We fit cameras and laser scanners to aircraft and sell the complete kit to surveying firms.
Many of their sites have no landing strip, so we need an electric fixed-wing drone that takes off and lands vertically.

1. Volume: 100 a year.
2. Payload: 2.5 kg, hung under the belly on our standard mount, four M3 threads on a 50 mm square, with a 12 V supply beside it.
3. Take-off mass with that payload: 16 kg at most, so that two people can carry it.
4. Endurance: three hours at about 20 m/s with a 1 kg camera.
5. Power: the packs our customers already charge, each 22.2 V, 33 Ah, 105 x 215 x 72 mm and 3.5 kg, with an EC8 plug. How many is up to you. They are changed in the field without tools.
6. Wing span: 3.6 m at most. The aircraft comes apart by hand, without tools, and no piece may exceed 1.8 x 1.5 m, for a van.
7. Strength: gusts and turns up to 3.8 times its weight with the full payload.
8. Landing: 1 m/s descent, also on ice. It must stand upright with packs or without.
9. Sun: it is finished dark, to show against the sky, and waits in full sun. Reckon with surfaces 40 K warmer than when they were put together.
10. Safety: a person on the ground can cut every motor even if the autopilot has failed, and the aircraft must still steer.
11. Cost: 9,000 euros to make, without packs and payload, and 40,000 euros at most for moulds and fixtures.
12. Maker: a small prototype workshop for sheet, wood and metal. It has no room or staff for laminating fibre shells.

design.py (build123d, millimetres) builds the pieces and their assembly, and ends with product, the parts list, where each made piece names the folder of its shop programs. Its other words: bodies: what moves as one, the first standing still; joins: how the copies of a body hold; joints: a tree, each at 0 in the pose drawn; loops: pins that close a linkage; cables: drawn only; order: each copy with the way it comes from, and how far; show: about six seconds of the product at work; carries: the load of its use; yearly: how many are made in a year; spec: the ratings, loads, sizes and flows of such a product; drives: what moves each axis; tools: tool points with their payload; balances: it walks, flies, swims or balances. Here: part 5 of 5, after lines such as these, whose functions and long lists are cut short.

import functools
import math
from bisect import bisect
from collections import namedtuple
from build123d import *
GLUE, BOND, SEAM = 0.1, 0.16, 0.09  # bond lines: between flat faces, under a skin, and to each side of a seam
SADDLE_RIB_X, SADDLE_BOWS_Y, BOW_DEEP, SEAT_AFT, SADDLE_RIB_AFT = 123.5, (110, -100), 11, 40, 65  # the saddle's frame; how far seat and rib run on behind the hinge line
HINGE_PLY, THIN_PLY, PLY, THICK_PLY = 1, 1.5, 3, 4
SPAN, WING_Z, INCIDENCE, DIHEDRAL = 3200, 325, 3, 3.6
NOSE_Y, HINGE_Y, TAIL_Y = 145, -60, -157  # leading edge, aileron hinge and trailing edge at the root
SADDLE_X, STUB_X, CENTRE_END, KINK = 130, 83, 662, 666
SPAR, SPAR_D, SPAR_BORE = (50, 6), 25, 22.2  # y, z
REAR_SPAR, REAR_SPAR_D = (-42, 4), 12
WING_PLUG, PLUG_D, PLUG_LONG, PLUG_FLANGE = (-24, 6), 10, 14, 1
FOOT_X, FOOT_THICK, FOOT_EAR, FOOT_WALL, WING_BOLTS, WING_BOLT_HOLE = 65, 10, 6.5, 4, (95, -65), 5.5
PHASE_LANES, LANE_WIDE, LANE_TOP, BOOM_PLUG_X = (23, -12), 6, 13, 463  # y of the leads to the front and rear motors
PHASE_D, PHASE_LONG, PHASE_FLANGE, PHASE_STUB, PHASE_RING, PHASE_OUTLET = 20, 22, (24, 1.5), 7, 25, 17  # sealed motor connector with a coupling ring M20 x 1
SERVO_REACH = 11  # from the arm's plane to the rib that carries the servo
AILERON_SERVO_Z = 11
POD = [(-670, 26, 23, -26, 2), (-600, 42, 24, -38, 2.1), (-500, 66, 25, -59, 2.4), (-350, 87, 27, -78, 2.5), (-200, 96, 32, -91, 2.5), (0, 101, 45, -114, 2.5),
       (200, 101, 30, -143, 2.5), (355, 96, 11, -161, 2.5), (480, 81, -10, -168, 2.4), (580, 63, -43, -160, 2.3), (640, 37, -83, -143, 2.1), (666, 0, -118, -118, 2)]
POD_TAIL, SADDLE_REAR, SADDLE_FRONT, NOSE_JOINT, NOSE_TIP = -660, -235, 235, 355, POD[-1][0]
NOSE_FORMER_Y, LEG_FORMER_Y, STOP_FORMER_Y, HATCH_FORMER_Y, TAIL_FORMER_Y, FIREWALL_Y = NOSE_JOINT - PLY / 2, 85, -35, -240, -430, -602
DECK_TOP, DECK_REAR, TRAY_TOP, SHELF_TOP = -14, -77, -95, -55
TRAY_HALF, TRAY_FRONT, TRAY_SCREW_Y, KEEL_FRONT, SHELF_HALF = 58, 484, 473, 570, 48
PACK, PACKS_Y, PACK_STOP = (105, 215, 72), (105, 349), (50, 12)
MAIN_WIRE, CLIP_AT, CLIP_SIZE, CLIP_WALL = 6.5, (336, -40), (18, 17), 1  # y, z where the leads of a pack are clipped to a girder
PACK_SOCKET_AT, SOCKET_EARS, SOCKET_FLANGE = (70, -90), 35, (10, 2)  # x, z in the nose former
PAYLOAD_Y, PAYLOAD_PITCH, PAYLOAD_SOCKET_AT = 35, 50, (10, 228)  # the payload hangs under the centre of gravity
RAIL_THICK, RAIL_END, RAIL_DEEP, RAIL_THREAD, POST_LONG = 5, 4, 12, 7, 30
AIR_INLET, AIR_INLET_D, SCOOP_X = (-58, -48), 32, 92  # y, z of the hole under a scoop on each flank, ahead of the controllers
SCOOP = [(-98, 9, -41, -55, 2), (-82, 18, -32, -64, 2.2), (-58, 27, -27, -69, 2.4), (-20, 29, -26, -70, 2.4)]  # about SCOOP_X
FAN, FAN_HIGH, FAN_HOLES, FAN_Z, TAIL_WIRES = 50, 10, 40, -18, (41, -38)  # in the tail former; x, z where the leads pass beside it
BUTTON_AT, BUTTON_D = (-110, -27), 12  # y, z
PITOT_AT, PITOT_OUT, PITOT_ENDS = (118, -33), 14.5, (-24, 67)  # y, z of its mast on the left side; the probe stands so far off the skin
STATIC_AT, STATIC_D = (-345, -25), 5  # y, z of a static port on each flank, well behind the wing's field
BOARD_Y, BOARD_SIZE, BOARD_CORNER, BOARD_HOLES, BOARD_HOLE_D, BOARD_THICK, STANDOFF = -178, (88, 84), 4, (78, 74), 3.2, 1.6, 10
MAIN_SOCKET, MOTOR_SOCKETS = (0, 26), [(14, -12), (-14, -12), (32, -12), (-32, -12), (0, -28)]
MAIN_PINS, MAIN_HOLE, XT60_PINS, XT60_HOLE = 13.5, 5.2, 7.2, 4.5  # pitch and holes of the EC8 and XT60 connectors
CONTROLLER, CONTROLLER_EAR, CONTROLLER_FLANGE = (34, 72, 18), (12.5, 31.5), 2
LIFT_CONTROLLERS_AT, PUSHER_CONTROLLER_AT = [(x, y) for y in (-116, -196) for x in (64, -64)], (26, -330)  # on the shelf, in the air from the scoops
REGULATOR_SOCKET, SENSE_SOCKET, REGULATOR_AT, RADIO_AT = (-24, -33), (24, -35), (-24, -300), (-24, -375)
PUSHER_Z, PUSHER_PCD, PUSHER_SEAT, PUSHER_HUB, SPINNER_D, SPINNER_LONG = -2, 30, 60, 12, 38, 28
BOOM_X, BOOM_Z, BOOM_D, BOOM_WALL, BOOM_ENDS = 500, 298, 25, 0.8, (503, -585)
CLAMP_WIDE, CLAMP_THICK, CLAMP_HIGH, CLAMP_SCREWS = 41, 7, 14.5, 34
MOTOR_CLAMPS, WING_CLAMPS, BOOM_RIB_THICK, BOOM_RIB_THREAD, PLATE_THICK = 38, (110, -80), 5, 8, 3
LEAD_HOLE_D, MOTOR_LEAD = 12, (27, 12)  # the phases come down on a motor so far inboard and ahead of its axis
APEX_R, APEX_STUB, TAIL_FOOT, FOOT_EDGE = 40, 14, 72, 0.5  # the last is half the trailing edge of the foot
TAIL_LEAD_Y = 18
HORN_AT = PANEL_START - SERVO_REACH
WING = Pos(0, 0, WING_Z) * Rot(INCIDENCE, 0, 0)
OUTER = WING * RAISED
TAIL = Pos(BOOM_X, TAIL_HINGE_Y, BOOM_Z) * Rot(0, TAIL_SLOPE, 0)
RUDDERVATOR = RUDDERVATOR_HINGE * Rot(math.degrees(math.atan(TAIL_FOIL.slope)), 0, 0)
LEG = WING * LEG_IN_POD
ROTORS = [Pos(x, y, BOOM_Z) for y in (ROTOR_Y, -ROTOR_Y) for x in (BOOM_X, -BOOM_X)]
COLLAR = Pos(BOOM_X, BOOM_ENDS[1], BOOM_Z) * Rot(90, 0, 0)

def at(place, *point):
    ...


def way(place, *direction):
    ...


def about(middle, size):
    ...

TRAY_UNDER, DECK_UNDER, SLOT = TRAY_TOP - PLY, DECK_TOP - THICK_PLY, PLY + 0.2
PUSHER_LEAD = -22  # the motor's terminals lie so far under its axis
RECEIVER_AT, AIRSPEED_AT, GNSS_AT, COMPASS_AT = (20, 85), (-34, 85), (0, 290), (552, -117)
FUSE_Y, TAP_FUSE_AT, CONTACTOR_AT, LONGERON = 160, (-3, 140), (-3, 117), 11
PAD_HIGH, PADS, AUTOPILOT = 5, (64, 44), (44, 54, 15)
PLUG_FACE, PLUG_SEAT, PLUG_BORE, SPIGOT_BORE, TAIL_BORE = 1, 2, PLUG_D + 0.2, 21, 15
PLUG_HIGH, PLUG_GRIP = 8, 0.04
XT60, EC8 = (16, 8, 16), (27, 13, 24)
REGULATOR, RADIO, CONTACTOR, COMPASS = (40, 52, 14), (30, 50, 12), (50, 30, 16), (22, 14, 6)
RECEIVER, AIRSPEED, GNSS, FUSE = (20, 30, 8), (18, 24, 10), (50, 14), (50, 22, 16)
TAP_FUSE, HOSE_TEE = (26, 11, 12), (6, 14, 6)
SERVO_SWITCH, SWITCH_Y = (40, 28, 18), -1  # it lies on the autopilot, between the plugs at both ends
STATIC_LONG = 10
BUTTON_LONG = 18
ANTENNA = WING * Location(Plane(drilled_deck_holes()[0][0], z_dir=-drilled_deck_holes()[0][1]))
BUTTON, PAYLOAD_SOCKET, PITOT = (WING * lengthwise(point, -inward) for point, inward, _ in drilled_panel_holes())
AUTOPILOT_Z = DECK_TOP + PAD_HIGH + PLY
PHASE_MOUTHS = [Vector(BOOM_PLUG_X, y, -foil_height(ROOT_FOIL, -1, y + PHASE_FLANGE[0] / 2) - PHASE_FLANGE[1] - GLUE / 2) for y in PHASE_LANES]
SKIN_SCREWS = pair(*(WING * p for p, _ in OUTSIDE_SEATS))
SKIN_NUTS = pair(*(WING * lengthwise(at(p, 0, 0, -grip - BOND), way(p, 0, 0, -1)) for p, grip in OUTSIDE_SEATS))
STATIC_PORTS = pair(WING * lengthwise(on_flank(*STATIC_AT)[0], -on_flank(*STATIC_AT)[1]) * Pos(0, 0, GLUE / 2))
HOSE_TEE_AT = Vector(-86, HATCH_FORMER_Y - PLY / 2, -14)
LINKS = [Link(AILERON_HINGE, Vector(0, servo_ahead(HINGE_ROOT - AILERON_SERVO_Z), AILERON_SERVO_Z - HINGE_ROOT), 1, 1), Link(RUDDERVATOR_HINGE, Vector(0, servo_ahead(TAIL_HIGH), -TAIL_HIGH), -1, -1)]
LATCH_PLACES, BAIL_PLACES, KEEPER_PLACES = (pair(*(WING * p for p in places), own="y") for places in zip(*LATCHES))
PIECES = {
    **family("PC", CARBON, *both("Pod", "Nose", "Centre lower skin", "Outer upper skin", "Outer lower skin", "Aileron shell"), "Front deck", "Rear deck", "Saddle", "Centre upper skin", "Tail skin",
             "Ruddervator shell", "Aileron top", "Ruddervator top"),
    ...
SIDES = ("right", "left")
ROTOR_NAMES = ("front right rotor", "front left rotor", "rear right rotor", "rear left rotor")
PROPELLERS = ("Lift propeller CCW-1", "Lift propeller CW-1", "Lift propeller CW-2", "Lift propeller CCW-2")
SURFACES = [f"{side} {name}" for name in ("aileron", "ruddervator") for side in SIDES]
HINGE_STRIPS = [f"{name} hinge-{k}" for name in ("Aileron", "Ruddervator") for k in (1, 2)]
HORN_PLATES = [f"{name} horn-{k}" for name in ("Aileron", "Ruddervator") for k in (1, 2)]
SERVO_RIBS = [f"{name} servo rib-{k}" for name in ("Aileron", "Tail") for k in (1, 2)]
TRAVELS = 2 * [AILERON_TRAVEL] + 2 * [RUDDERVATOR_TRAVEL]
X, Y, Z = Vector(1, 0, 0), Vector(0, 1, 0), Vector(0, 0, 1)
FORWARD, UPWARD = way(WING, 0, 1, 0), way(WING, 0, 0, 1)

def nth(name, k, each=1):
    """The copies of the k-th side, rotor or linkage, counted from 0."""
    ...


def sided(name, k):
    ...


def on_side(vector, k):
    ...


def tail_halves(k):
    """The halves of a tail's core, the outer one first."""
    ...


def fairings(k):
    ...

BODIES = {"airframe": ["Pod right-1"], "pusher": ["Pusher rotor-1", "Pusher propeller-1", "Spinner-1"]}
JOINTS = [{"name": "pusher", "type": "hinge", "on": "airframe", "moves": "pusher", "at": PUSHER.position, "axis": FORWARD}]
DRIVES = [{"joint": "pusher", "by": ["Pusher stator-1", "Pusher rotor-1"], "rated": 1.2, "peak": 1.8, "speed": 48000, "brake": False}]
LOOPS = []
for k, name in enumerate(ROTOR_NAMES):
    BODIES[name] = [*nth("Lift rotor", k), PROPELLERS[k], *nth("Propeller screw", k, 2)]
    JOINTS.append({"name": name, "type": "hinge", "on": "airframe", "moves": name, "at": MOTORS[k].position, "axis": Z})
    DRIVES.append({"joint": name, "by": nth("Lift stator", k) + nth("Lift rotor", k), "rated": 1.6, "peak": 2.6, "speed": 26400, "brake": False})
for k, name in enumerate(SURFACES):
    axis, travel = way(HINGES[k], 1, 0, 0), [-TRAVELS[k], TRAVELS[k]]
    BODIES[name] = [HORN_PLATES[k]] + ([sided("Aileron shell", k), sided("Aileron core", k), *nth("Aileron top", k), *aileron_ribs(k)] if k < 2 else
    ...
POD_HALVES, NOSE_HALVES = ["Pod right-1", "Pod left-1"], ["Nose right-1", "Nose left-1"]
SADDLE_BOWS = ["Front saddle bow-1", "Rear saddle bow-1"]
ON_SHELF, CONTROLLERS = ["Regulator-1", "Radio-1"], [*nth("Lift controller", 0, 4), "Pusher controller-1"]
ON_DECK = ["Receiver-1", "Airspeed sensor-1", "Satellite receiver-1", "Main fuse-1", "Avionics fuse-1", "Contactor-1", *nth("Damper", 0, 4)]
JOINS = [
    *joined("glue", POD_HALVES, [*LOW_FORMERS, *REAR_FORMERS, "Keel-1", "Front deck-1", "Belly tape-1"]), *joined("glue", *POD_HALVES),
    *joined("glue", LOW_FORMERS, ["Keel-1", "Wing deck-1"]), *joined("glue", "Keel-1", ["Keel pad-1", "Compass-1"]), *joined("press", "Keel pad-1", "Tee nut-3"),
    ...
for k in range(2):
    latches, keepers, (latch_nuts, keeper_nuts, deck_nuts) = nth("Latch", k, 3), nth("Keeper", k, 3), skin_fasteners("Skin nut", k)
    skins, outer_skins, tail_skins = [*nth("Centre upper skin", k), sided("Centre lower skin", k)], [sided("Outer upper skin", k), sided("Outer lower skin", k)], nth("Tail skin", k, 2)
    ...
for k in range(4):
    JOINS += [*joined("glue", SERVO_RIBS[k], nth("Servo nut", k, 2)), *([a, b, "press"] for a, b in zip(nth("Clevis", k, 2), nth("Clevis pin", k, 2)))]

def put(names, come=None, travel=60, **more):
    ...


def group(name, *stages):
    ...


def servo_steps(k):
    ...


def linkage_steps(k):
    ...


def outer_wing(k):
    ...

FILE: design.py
def tail_panel(k):
    down, out = on_side(way(TAIL, 1, 0, 0), k), on_side(way(TAIL, 0, 0, 1), k)
    top, skins = on_side(way(RUDDERVATOR, 0, 0, 1), k), nth("Tail skin", k, 2)
    return [
        put(nth("Tail spar", k), down, 40), put(nth("Tail rib", k), down, 620), put(tail_halves(k)[0], out), put(tail_halves(k)[1], -out),
        group(f"{SIDES[k]} tail servo", put(SERVO_RIBS[k + 2]), *servo_steps(k + 2)), put(f"@{SIDES[k]} tail servo", down, 120),
        put(nth("Tail hinge spar", k), -Y), put(skins[0], out), put(skins[1], -out), put(sided("Tail foot", k), down, 100), put(sided("Servo cover", k), -out, 40),
        group(f"{SIDES[k]} tail boom", put(nth("Tail boom", k)), put(nth("Tail collar", k), Y), put(nth("Collar ring", k), Y), put(nth("Tail spigot", k), Y)),
        put(f"@{SIDES[k]} tail boom", Y, 170),
        group(f"{SIDES[k]} ruddervator", put(nth("Ruddervator shell", k)), put(nth("Ruddervator rib", k, 2), top), put(nth("Ruddervator core", k), top), put(nth("Ruddervator top", k), top), put(HORN_PLATES[k + 2], down)),
        put(f"@{SIDES[k]} ruddervator", -Y, 100), put(HINGE_STRIPS[k + 2], top), *linkage_steps(k + 2)]


def boom(k):
    inboard = on_side(-X, k)
    stages = [put(nth("Boom", k)), put(nth("Boom socket", k), -Y), put(nth("Signal socket", k + 2), -Y), put(nth("Side grommet", k, 4), inboard, 20), put(nth("Cross pin", k, 3), inboard, 40)]
    for r in (k, k + 2):
        stages += [group(f"{ROTOR_NAMES[r]} drive", put(nth("Motor plate", r)), put(nth("Lift stator", r) + nth("Lift rotor", r), -Z), put(nth("Motor screw", r, 4), Z, 20),
                         put(nth("Clamp base", r, 2), Z), put(nth("Plate screw", r, 4), -Z, 40)),
                   put(f"@{ROTOR_NAMES[r]} drive", -Z), put(nth("Clamp cap", r, 2), Z), put(nth("Clamp screw", r, 4), Z), put(fairings(r)[0], X), put(fairings(r)[1], -X), put(nth("Fairing screw", r, 4), -Z, 40)]
    return group(f"{SIDES[k]} boom", *stages, put(nth("Boom saddle", k, 2), Z), put(nth("Clamp cap", k + 4, 2), -Z))


def centre_half(k):
    out = on_side(X, k)
    return [put(nth("Wing foot", k), out, 640), put(nth("Centre rib", k), out, 560), put(nth("Boom rib", k, 2), out, 200), put(nth("Panel lock", k), out), put(sided("Centre core", k), UPWARD),
            put(sided("Centre lower core", k), -UPWARD), put(nth("End rib", k), out), put(nth("Signal socket", k), out), put([*nth("Saddle seat", k), sided("Root nose", k)], UPWARD), put(sided("Centre lower skin", k), -Z), put(nth("Centre upper skin", k), UPWARD),
            put(nth("Phase socket", k, 2), -UPWARD, 30)]


def leg(k):
    down = on_side(way(LEG, 0, 0, -1), k)
    front, rear = nth("Skid foot", k, 2)
    return [put(nth("Leg tube", k), down, 70), put(sided("Leg root", k), down, 280), put(nth("Leg", k), down, 280),
            group(f"{SIDES[k]} skid", put(nth("Skid tee", k)), put(nth("Skid", k), -Y, 180), put(front, Y), put(rear, -Y)), put(f"@{SIDES[k]} skid", down, 60)]


def square_on(name, places, numbers):
    """Small pieces, each put on along its own axis."""
    return [put(f"{name}-{n + 1}", way(places[n], 0, 0, 1), 20) for n in numbers]


def latch_steps(n):
    """Each latch is hooked over its keeper, laid down on the skin and screwed to the nut that is bonded behind it."""
    return [put([f"Latch-{n + 1}", f"Latch bail-{n + 1}"], path=[way(LATCH_PLACES[n], 2.5, 0, 0.1), way(KEEPER_PLACES[n], 0, 0, 30)]), *square_on("Skin screw", SKIN_SCREWS, [n + n // 3 * 6])]


def keeper_steps(*numbers):
    screws = [n + n // 3 * 6 + 3 for n in numbers]
    return square_on("Skin nut", SKIN_NUTS, screws) + square_on("Keeper", KEEPER_PLACES, numbers) + square_on("Skin screw", SKIN_SCREWS, screws)


def pod_half_steps(k):
    return [put(POD_HALVES[k]), *square_on("Skin nut", SKIN_NUTS, [9 * k + n for n in (0, 1, 2, 6, 7, 8)]), *square_on("Static port", STATIC_PORTS, [k]), put(sided("Air scoop", k), on_side(X, k), 30)]


def panel_steps(name, nut, place):
    return [put(name, way(place, 0, 0, 1), 30), put(nut, way(place, 0, 0, -1), 30)]


ORDER = [
    group("nose former", put("Nose former-1"), put(nth("Pack nut", 0, 4), -FORWARD, 20), put(nth("Pack socket", 0, 2), FORWARD, 30), put(nth("Pack screw", 0, 4), FORWARD, 20)),
    group("leg formers", put("Leg former-1"), put("Leg yoke-1", FORWARD), put(nth("Washer", 0, 2), -FORWARD, 30), put(nth("Yoke screw", 0, 2), -FORWARD, 30), put("Front leg former-1", FORWARD)),
    put("Keel-1"), put("@nose former", -UPWARD, 160),
    put("@leg formers", -UPWARD, 160), put(nth("Payload rail", 0, 2), UPWARD, 120), put("Stop former-1", -FORWARD), put("Compass-1", X, 20),
    group("keel pad", put("Keel pad-1"), put("Tee nut-3", -UPWARD, 20)), put("@keel pad", UPWARD),
    group("electrics", put("Shelf-1"), put(nth("Standoff", 0, 4), UPWARD), put(nth("Board screw", 1, 4) + nth("Controller nut", 0, 8), -UPWARD, 20),
          group("board", put("Power board-1"), put(["Main socket-1", *nth("Motor socket", 0, 5)], UPWARD)), put("@board", UPWARD), put(nth("Board screw", 0, 4), UPWARD, 20)),
    put("@electrics", -FORWARD), put("Hatch former-1", -FORWARD, 220), put("Hose tee-1", -FORWARD, 20), put(nth("Controller nut", 4, 2), -UPWARD, 20),
    group("fan", put("Tail former-1"), put(nth("Fan nut", 0, 2), FORWARD, 20), put("Fan-1", -FORWARD), put(nth("Fan screw", 0, 2), -FORWARD, 30)), put("@fan", -FORWARD),
    put(ON_SHELF + CONTROLLERS, UPWARD, 100), put(nth("Controller screw", 0, 10), UPWARD, 30),
    group("deck", put("Wing deck-1"), put(nth("Tee nut", 0, 2), -UPWARD, 20), put(ON_DECK, UPWARD), put("Autopilot tray-1", UPWARD), put("Autopilot-1", UPWARD), put("Servo switch-1", UPWARD)),
    put("@deck", UPWARD), group("right side", *pod_half_steps(0)), put("@right side", X, 130),
    group("pusher drive", put("Firewall-1"), put(["Pusher stator-1", "Pusher rotor-1"], -FORWARD), put(nth("Washer", 1, 2) + nth("Washer", 2, 2), FORWARD, 20), put(nth("Pusher screw", 0, 4), FORWARD, 20)), put("@pusher drive", -X, 100),
    group("left side", *pod_half_steps(1), *panel_steps("Arming switch-1", "Switch nut-1", BUTTON), *panel_steps("Payload socket-1", "Socket nut-1", PAYLOAD_SOCKET), *panel_steps("Pitot-1", "Pitot nut-1", PITOT)),
    put("@left side", -X, 130), put("Belly tape-1", -UPWARD), put("Front deck-1", UPWARD), put(nth("Payload post", 0, 4), -UPWARD),
    group("rear deck", put("Rear deck-1"), put("Antenna pad-1", way(ANTENNA, 0, 0, -1), 30), *panel_steps("Antenna-1", "Antenna nut-1", ANTENNA)), put("@rear deck", UPWARD), *square_on("Skin screw", SKIN_SCREWS, (6, 7, 8, 15, 16, 17)),
    *leg(0), *leg(1), put(["Main plug-1", *nth("Motor plug", 0, 5)], UPWARD, 80),
    group("centre wing", put("Main spar-1"), put("Wing foot-1", X, 640), put("Rear spar-1", X, 720), *centre_half(0)[1:], *centre_half(1),
          *(s for k in range(2) for s in (boom(k), put(f"@{SIDES[k]} boom", -Z), put(nth("Saddle screw", k, 4), -Z), *(put(nth("Phase plug", n) + nth("Phase ring", n), -UPWARD) for n in (2 * k, 2 * k + 1))))),
    put("@centre wing", UPWARD, 120), put(nth("Wing bolt", 0, 4), UPWARD, 30),
    *(s for k in range(2) for s in (put(nth("Signal plug", k), on_side(X, k), 20), outer_wing(k), put(f"@{SIDES[k]} wing", on_side(X, k), 200), put(nth("Lock plunger", k), -UPWARD, 20))),
    put(nth("Signal plug", 1, 2), -Y, 30), group("tail", put("Tail apex-1"), *tail_panel(0), *tail_panel(1)), put("@tail", -Y),
    group("batteries", put("Battery tray-1"), put(nth("Pack stop", 0, 4) + nth("Tray girder", 0, 2), UPWARD, 20), put("Lead clip-1", X, 20), put("Lead clip-2", -X, 20),
          put(nth("Battery pack", 0, 2), UPWARD, 80), put(nth("Battery strap", 0, 4), in_place="wound")),
    put("@batteries", FORWARD, 620), put("Tray screw-1", UPWARD, 20), put(nth("Pack plug", 0, 2), FORWARD, 40),
    group("saddle", put("Saddle-1"), put(nth("Saddle rib", 0, 2), -UPWARD), put(SADDLE_BOWS, -UPWARD), *keeper_steps(0, 1, 3, 4)), put("@saddle", UPWARD),
    group("nose", put("Nose ring-1"), put(nth("Nose dowel", 0, 2), -FORWARD, 20), put("Nose spine-1", FORWARD, 20), put("Nose right-1", X, 120), put("Nose left-1", -X, 120), *keeper_steps(2, 5)), put("@nose", FORWARD, 340),
    *(s for n in range(6) for s in latch_steps(n)), put("Pusher propeller-1", -FORWARD), put("Spinner-1", -FORWARD),
    *(s for k in range(4) for s in (put(PROPELLERS[k], -Z, 20), put(nth("Propeller screw", k, 2), -Z, 20))),
]


def cable(kind, *corners):
    """A cable on the airframe along straight runs, bent to three diameters or a little more at each corner."""
    d, cores, finish = kind
    runs = [(b - a).normalized() for a, b in zip(corners, corners[1:])]
    through = [(corners[0], runs[0])]
    for corner, before, after in zip(corners[1:], runs, runs[1:]):
        back = max(3.05 * d * math.tan(math.radians(before.get_angle(after)) / 2), d)
        through += [(corner - before * back, before), (corner + after * back, after)]
    through.append((corners[-1], runs[-1]))
    return {"d": d, "cores": cores, "finish": finish, "through": [["airframe", p, v] for n, (p, v) in enumerate(through) if not n or (p - through[n - 1][0]).length > 0.5]}


def via(place, *points):
    return [at(place, *p) for p in points]


RED, DARK, WHITE = "red rubber", "black rubber", "white rubber"
LIFT_WIRE, PUSHER_WIRE = 4, 4.5
SIGNAL, DATA, SUPPLY, TWO_RAILS, COAX, HOSE, LOOP = (3, 3, WHITE), (3, 4, WHITE), (3, 2, RED), (4, 4, RED), (2, 2, DARK), (3, 1, "clear"), (2, 2, WHITE)
PHASES = (3.5, 3, DARK)  # three 14 AWG silicone wires abreast; the size is the flat cable's thickness
PILOT_X, PILOT_TOP, BOARD_TOP, CONTROLLER_TOP = AUTOPILOT[0] / 2, AUTOPILOT_Z + AUTOPILOT[2], SHELF_TOP + STANDOFF + BOARD_THICK, SHELF_TOP + CONTROLLER[2]
PLUG_TOP = BOARD_TOP + XT60[2] + PLUG_HIGH
BESIDE_PIN = 3.3  # in the boom the leads pass so far over and under the cross pins


def wire(kind, *points):
    return cable(kind, *via(WING, *points))


def rotor_cables(k):
    """Board to controller, autopilot to controller, controller to the socket in the wing, and plug to motor."""
    s, rear, (px, py), (cx, cy), mouth = (-1) ** k, k // 2, MOTOR_SOCKETS[k], LIFT_CONTROLLERS_AT[k], PHASE_MOUTHS[k // 2]
    over, lane, side, exit_y = PLUG_TOP + 13, s * (FOOT_X + 9 + 5 * rear), s * (BOOM_PLUG_X - PHASE_D / 2), ROTORS[k].position.Y + MOTOR_LEAD[1]
    plug, start = on_side(at(WING, BOOM_PLUG_X + PHASE_RING / 2, mouth.Y, mouth.Z - PHASE_OUTLET - 0.5), k), s * (11 - 5 * rear)
    in_boom = lambda x, y, z=-BESIDE_PIN: Vector(s * (BOOM_X - x), y, BOOM_Z + z)
    rise = [(cx + s * 4, cy + 30, 2), (lane, cy + 60, 2), (lane, SADDLE_BOWS_Y[1] + 15, 2), (lane, REAR_SPAR[0] - 18, 14)] if rear else [(cx + s * 4, cy + 30, 14), (lane, cy + 60, 14)]  # the rear phases pass under the saddle's bow
    return [
        *(wire((LIFT_WIRE, 1, finish), (px, BOARD_Y + py + n, PLUG_TOP), (px, BOARD_Y + py + n, over), (cx - s * 2, cy - 29 + n, over), (cx - s * 2, cy - 29 + n, CONTROLLER_TOP))
          for n, finish in ((XT60_PINS / 2, RED), (-XT60_PINS / 2, DARK))),
        wire(SIGNAL, (start, -AUTOPILOT[1] / 2, -4), (start, -60, -5), (s * (24 - 5 * rear), -76, -12), (s * (46 - 5 * rear), cy + 30, -24), (cx - s * 5, cy + 30, -24), (cx - s * 5, cy + 30, CONTROLLER_TOP)),
        wire(PHASES, (cx + s * 4, cy + 30, CONTROLLER_TOP), *rise, (lane, mouth.Y, 14), (s * 115, mouth.Y, 6.5), (side, mouth.Y, 6.5)),
        cable(PHASES, plug, in_boom(0, plug.Y), in_boom(0, exit_y), in_boom(MOTOR_LEAD[0], exit_y, 0), in_boom(MOTOR_LEAD[0], exit_y, -CLAMP_HIGH - PLATE_THICK)),
    ]


def servo_cables(k):
    """The tail servo's lead shares socket and plug with the rear motor."""
    side = lambda points: [on_side(p, k) for p in points]
    servo_y, tail_y, mouth, plug_end = HINGE_Y + LINKS[0].shaft.Y + 8, LINKS[1].shaft.Y - 8, PHASE_MOUTHS[1], CENTRE_END + PLUG_FLANGE + PLUG_LONG
    plug, socket_y = at(WING, BOOM_PLUG_X + PHASE_RING / 2, mouth.Y, mouth.Z - PHASE_OUTLET + 3), BOOM_ENDS[1] - PLUG_FACE - PLUG_FLANGE + PLUG_LONG
    return [
        cable(SIGNAL, *side(via(WING, (SERVO_SWITCH[0] / 2, -10, 14), (30, -10, 14), (50, -18, 2), (80, -18, 2), (110, *WING_PLUG), (plug_end - 2 * PLUG_LONG, *WING_PLUG)))),
        cable(SIGNAL, *side(via(WING, (plug_end, *WING_PLUG), (plug_end + 8, *WING_PLUG)) + via(OUTER, (75, *WING_PLUG), (75, servo_y, AILERON_SERVO_Z), (HORN_AT + 34, servo_y, AILERON_SERVO_Z)))),
        cable(SIGNAL, *side(via(WING, (SERVO_SWITCH[0] / 2, -4, 14), (30, -4, 14), (50, mouth.Y, 2), (BOOM_PLUG_X - PHASE_D / 2, mouth.Y, 2)))),
        cable(SIGNAL, *side([plug, Vector(BOOM_X, plug.Y, BOOM_Z + BESIDE_PIN), Vector(BOOM_X, -520, BOOM_Z + BESIDE_PIN), Vector(BOOM_X, -545, BOOM_Z), Vector(BOOM_X, socket_y, BOOM_Z)])),
        cable(SIGNAL, *side([at(COLLAR, 0, 0, PLUG_FACE + PLUG_FLANGE + PLUG_LONG), *via(TAIL, (0, TAIL_LEAD_Y, 0), (-115, TAIL_LEAD_Y, 0), (-115, tail_y, 0), (SERVO_REACH - TAIL_FOOT - 34, tail_y, 0))])),
    ]


def pack_cables(k):
    """A pack's leads leave by the gap between the packs, lie along the front pack's flank in their clip, and turn back into the socket, ahead of the nose former."""
    s, (x, z), lane = (-1) ** k, PACK_SOCKET_AT, TRAY_HALF + CLIP_WALL + MAIN_WIRE / 2 + 0.2
    face, plug = PACKS_Y[k] + s * PACK[1] / 2, NOSE_JOINT - SOCKET_FLANGE[0] + EC8[2] + PLUG_HIGH
    return [wire((MAIN_WIRE, 1, finish), (s * 8, face, high), (s * 8, face + s * 21.5, high), (s * lane, face + s * 21.5 - 3 * (k == 0), high), (s * lane, plug + out, high), (s * x, plug + out, pole), (s * x, plug, pole))
            for finish, high, out, pole in zip((DARK, RED)[::s], about(CLIP_AT[1], MAIN_WIRE + 0.2)[::-1], (28, 20.5), about(z, MAIN_PINS))]


def main_cables():
    """The link and the minus lead cross under the sled, through the keel; from there to the board plus and minus lie together, so that their fields cancel."""
    (x, z), y, under, (cx, cy), (fx, fy) = PACK_SOCKET_AT, NOSE_JOINT - SOCKET_FLANGE[0], -124, CONTACTOR_AT, TAP_FUSE_AT
    (lower, upper), pole, low, plug_y, plug_top = about(z, MAIN_PINS), MAIN_PINS / 2, DECK_TOP + MAIN_WIRE / 2 + GLUE, BOARD_Y + MAIN_SOCKET[1], BOARD_TOP + EC8[2] + PLUG_HIGH
    red, dark, high, inlet = (MAIN_WIRE, 1, RED), (MAIN_WIRE, 1, DARK), DECK_TOP + FUSE[2] / 2, cx - CONTACTOR[0] / 2
    return [
        wire(red, (x, y, lower), (x, y - 23, lower), (48, y - 23, under), (-48, y - 23, under), (-x, y - 23, lower), (-x, y, lower)),
        wire(red, (x, y, upper), (x + 2, 280, upper), (x + 2, 228, high), (60, 195, high), (60, FUSE_Y, high), (FUSE[0] / 2, FUSE_Y, high)),
        wire(red, (-FUSE[0] / 2, FUSE_Y, high), (inlet - 21, FUSE_Y, high), (inlet - 21, cy, high), (inlet, cy, high)),
        wire(red, (cx + CONTACTOR[0] / 2, cy, low), (43, cy, low), (43, -64, low), (-pole, plug_y, plug_top + 26), (-pole, plug_y, plug_top)),
        wire(dark, (-x, y, upper), (-x - 2, 304, upper), (-x - 2, 304, under), (x + 2, 304, under), (x + 2, 208, low), (x, 165, low), (50, 120, low), (50, -70, low), (pole, plug_y, plug_top + 26), (pole, plug_y, plug_top)),
        wire((2, 1, DARK), (-x - EC8[1] / 2, y + 3, upper), (-x - 14, y + 3, upper), (-x - 14, 300, upper), (-x, 215, 2), (cx - 8, 200, 10), (cx - 8, cy + 10, 10), (cx - 8, cy + 10, DECK_TOP + CONTACTOR[2])),
        wire((2, 1, RED), (inlet + 5, cy + 10, DECK_TOP + CONTACTOR[2]), (inlet + 5, cy + 10, 9), (inlet + 5, fy, 9), (inlet + 5, fy, high - 2), (fx - TAP_FUSE[0] / 2, fy, high - 2)),
        wire((2, 1, RED), (fx + TAP_FUSE[0] / 2, fy, high - 2), (fx + 24, fy, high - 2), (fx + 24, fy, 15), (-50.5, 104, 15), (-50.5, 80, DECK_TOP + 2), (-50.5, -82, DECK_TOP + 2), (-42, -110, -16),
             (-42, -240, -20), (REGULATOR_AT[0] - 15, -258, -48), (REGULATOR_AT[0] - 15, REGULATOR_AT[1] + REGULATOR[1] / 2, -48)),
    ]


def pod_cables():
    (ex, ey), (rx, ry), (tx, ty), (cx, cy), (hx, hy), (gx, gy) = PUSHER_CONTROLLER_AT, REGULATOR_AT, RADIO_AT, CONTACTOR_AT, AIRSPEED_AT, RECEIVER_AT
    (qx, qy), (sx, sy), (px, py) = ((x, BOARD_Y + y) for x, y in (REGULATOR_SOCKET, SENSE_SOCKET, MOTOR_SOCKETS[4]))
    aft = lambda x, y: [(x, y, PILOT_TOP), (x, y, 23), (x, -170, 23)]
    ahead = lambda x, y: [(x, y, PILOT_TOP), (x, y, 23), (x, 55, 23)]
    aerial, button, socket, mast = (WING.inverse() * place for place in (ANTENNA, BUTTON, PAYLOAD_SOCKET, PITOT))
    terminal, low, (wx, wz), tee, ports = PUSHER_Z + PUSHER_LEAD, DECK_TOP + 2, TAIL_WIRES, HOSE_TEE_AT, [WING.inverse() * place for place in STATIC_PORTS]
    fan_y, tee_y = TAIL_FORMER_Y - THIN_PLY / 2 - FAN_HIGH / 2, tee.Y - HOSE_TEE[2] / 2
    rear, front = about(SWITCH_Y, SERVO_SWITCH[1])
    return [
        *(wire((PUSHER_WIRE, 1, finish), (px + n, py, PLUG_TOP), (px + n, py, -4), (ex + n, -262, -4), (ex + n, -262, -46), (ex + n, ey + CONTROLLER[1] / 2, -46))
          for n, finish in ((XT60_PINS / 2, RED), (-XT60_PINS / 2, DARK))),
        *(wire((PUSHER_WIRE, 1, DARK), (ex + n, ey - CONTROLLER[1] / 2, -46), (ex + n, -380, -46), (wx + n, -410, wz), (wx + n, -460, wz), (n, -550, terminal), (n, FIREWALL_Y - THICK_PLY / 2, terminal)) for n in (-5, 0, 5)),
        wire(SUPPLY, (qx, qy, BOARD_TOP), (qx, qy, -26), (qx, -245, -26), (rx, -258, -48), (rx, ry + REGULATOR[1] / 2, -48)),
        *(wire(kind, (x, 24, PILOT_TOP), (x, 24, 20), (x, front, 20)) for x, kind in ((16, (3, 6, WHITE)), (-16, SUPPLY))),  # between autopilot and servo switch
        wire(TWO_RAILS, (-8, rear, 23), (-8, -170, 23), (-8, -245, 12), (rx + 10, ry, 0), (rx + 10, ry, SHELF_TOP + REGULATOR[2])),
        wire(SIGNAL, *aft(8, -20), (sx, sy, 17), (sx, sy, BOARD_TOP)),
        wire(SIGNAL, *aft(3, -20), (3, -245, 12), (ex, ey + 28, 0), (ex, ey + 28, CONTROLLER_TOP)),
        wire(DATA, *aft(-2, -20), (-2, -245, 12), (tx, ty + 15, 0), (tx, ty + 15, SHELF_TOP + RADIO[2])),
        wire(COAX, (tx, ty - RADIO[1] / 2, -49), (tx, -408, -49), (2.5 - wx, -418, wz), (2.5 - wx, -465, wz), tuple(at(aerial, 0, 0, -35)), tuple(at(aerial, 0, 0, -8))),
        wire((2, 2, RED), (rx - REGULATOR[0] / 2, ry - 18, -48), (rx - 28, ry - 18, -48), (rx - 28, -390, -44), (-2.5 - wx, -415, wz), (-2.5 - wx, fan_y - 3, wz), (-FAN / 2, fan_y - 3, wz + 6)),
        wire(SIGNAL, (9, front, 23), (9, 55, 23), (gx, gy - 8, 23), (gx, gy - 8, DECK_TOP + RECEIVER[2])),
        wire(DATA, *ahead(-9, 22), (hx + 4, hy - 8, 23), (hx + 4, hy - 8, DECK_TOP + AIRSPEED[2])),
        wire(DATA, *ahead(0, 22), (0, 170, 14), (0, 230, -7), (0, GNSS_AT[1] - GNSS[0] / 2, -7)),
        wire(DATA, (GNSS[0] / 2, GNSS_AT[1], -9), (45, GNSS_AT[1], -9), (58, 312, -9), (80, 314, -30), (81, 333, -112), (30, 336, -130), (30, 370, -126), (4.5, 420, -120), (4.5, COMPASS_AT[0] - COMPASS[0] / 2, COMPASS_AT[1])),
        wire(LOOP, tuple(at(button, 0, 0, -BUTTON_LONG)), (-34, BUTTON_AT[0], -27), (-34, -90, -27), (-35, -66, low), (-46, -50, low), (-46, 55, low), (cx - 8, 66, low), (cx - 8, cy - CONTACTOR[1] / 2, low)),
        wire((2, 3, WHITE), (gx - 6, gy + 8, DECK_TOP + RECEIVER[2]), (gx - 6, gy + 8, 10), (gx - 6, cy - 8, 10), (gx - 6, cy - 8, DECK_TOP + CONTACTOR[2])),
        wire(SUPPLY, (rx - 8, ry + REGULATOR[1] / 2, -48), (rx - 8, -255, -48), (rx - 4, -255, -70), (rx - 4, -225, -70), (-56, -100, -76), (-56, -25, -76), tuple(at(socket, -2, 0, -PLUG_LONG - 12)), tuple(at(socket, -2, 0, -PLUG_LONG))),
        wire(DATA, (-PILOT_X, 13, 2), (-78, 13, 2), (-78, 13, -40), tuple(at(socket, 2, 0, -PLUG_LONG - 10)), tuple(at(socket, 2, 0, -PLUG_LONG))),
        wire(HOSE, tuple(at(mast, 0, 0, -10)), tuple(at(mast, 0, 0, -28)), (-72, PITOT_AT[0], 8), (hx + 2, hy + 7, 8), (hx + 2, hy + 7, DECK_TOP + AIRSPEED[2])),
        *(wire(HOSE, tuple(at(port, 0, 0, -STATIC_LONG)), tuple(at(port, 0, 0, -STATIC_LONG - 14)), (-60, STATIC_AT[0] + 30, tee.Z + n), (tee.X, -275, tee.Z + n), (tee.X, tee.Y - HOSE_TEE[2], tee.Z + n))
          for port, n in zip(ports, (4, -4))),
        wire(HOSE, (tee.X + HOSE_TEE[0] / 2, tee_y, tee.Z), (-68, tee_y, tee.Z), (-50, -232, 8), (-48, -90, 20), (-48, 30, 26), (hx - 4, hy - 2, 22), (hx - 4, hy - 2, DECK_TOP + AIRSPEED[2])),
    ]


SPIN = {name: 1440 * s for name, s in zip(ROTOR_NAMES, (1, -1, -1, 1))}
product = {
    "name": "Electric VTOL aircraft",
    "yearly": 100,
    "pieces": PIECES,
    "bodies": BODIES,
    "joins": JOINS,
    "joints": JOINTS,
    "loops": LOOPS,
    "drives": DRIVES,

    "tools": [{"on": "Payload post-1", "at": at(WING, 0, PAYLOAD_Y, TRAY_UNDER - RAIL_DEEP - POST_LONG), "payload_kg": 2.5}],
    "balances": True,
    # Rails
    #   44.4 V, 50 A in hover, 165 A with all five motors at their limits: two 6S packs, each on its own EC8 plug (170 A), in series; 8 AWG through the 150 A fuse
    #     and the contactor, both in the plus lead, to the EC8 main plug and the shunt on the power board. The minus lead is never broken.
    #   44.4 V, 32 A each for 80 N, which is full throttle: four XT60 outputs, two short 13 AWG wires to each lift controller on the shelf. Behind the controller's current limit,
    #     three 14 AWG phases run through the wing to a socket beside the boom, and from its screwed plug through the boom to the motor.
    #   44.4 V, 34 A: one XT60 output, two 12 AWG wires to the pusher's controller, three phases to its motor.
    #   44.4 V, 3 A: the regulator. Its first input is tapped ahead of the contactor, through the 5 A avionics fuse, and is live whenever the packs are plugged in; its second,
    #     a backup, and its minus come from the power board's fused outlet, and a diode keeps it from feeding the motors' bus.
    #     It gives 5 V 4 A to autopilot, satellite receiver, compass, radio and air data sensor, 7.4 V 10 A to the servo switch, and 12 V 4 A to the fan and the payload socket.
    #     The switch feeds servos and radio control receiver from the 7.4 V, and only hands the 5 V on to the autopilot.
    # Stop
    #   The contactor is shut only while the arming switch, outside the pod, is on and no stop is latched. The radio control receiver's stop channel latches it. Either cuts all five motors without
    #   the autopilot, and nothing else: autopilot, radios and servos stay on, so the aircraft glides under control. Only a separate reset channel
    #   clears the latch, which is also set when the packs are plugged in; a lost link leaves it as it was.
    #   On the ground all checks are made with the switch off; it is pressed with the stop set, and the motors go live by radio, when the crew has stepped back.
    # Steering without the autopilot
    #   The servo switch hands on the autopilot's commands until a channel of the receiver tells it to take those of four other channels, which the transmitter mixes for ailerons and tail.
    #   A lost link gives the servos back to the autopilot.
    # Autopilot
    #   Outputs 1 to 4: lift controllers; 5: pusher controller; 6 to 9: servos, through the servo switch, by three-core leads with a plug at each joint of wing, boom and tail; trigger and serial line to the payload socket.
    #   Inputs: pack voltage and shunt; satellite receiver and, through it, the compass in the nose; radio control receiver, through the servo switch; telemetry radio; and the air data sensor, which gives
    #     speed and height: it has total pressure from the probe, and static pressure from two ports on the pod's rear flanks, joined by a tee so that sideslip cancels.
    #   The motors run without encoders and are braked electrically.
    # Cooling
    #   Two scoops, 1600 mm2 of holes, ram about 6 l/s at 20 m/s past the controllers, through fan and firewall, and out round the pusher's motor: 180 W warm it by 25 K.
    #   The fan runs whenever the packs are plugged in, and draws 2.5 l/s in hover and on the ground.
    #   The small plugs on the bought units, the ties that hold the leads to skin and formers, and the slack in each lead, are not drawn
    "cables": [*(c for k in range(4) for c in rotor_cables(k)), *servo_cables(0), *servo_cables(1), *pack_cables(0), *pack_cables(1), *main_cables(), *pod_cables()],
    "order": ORDER,
    "show": [
        {"move": {f"{name} servo": travel for name, travel in zip(SURFACES, TRAVELS)}, "seconds": 0.5},
        {"move": {f"{name} servo": -travel for name, travel in zip(SURFACES, TRAVELS)}, "seconds": 0.8},
        {"move": {**{f"{name} servo": 0 for name in SURFACES}, **SPIN}, "seconds": 1.7},
        {"move": {**{name: 2 * turn for name, turn in SPIN.items()}, "pusher": -1440}, "seconds": 1.5, "steady": True},
        {"move": {"pusher": -2880, **{f"{name} servo": turn for name, turn in zip(SURFACES, (15, -15, 12, -12))}}, "seconds": 1, "steady": True},
        {"move": {"pusher": -3960, **{f"{name} servo": 0 for name in SURFACES}}, "seconds": 0.7, "steady": True},
    ],
    "spec": {"size": [SPAN, None, None], "grams": 13000, "volts": 44.4,
             # cooling air, from each scoop's mouth to the gap round the pusher's motor
             "flows": [{"of": "air", "in": at(WING, s * (SCOOP_X + SCOOP[-1][1] / 2), SCOOP[-1][0] - 3, AIR_INLET[1]), "out": at(WING, s * (POD[0][1] - 1), POD_TAIL + 3, PUSHER_Z)} for s in (1, -1)],
             # a lift rotor and the pusher at full thrust, and an outer wing's share at 3.8 g of 18 kg, which is this airframe, wired, with packs and the full payload
             "loads": [{"on": "Motor plate-1", "newtons": 80, "way": Z}, {"on": "Firewall-1", "newtons": 60, "way": FORWARD}, {"on": "Outer spar-1", "newtons": 175, "way": Z, "at": at(OUTER, 400, *SPAR)}]},
    "carries": [{"on": nth("Payload post", 0, 4), "newtons": 93}],  # 2.5 kg at 3.8 g
}
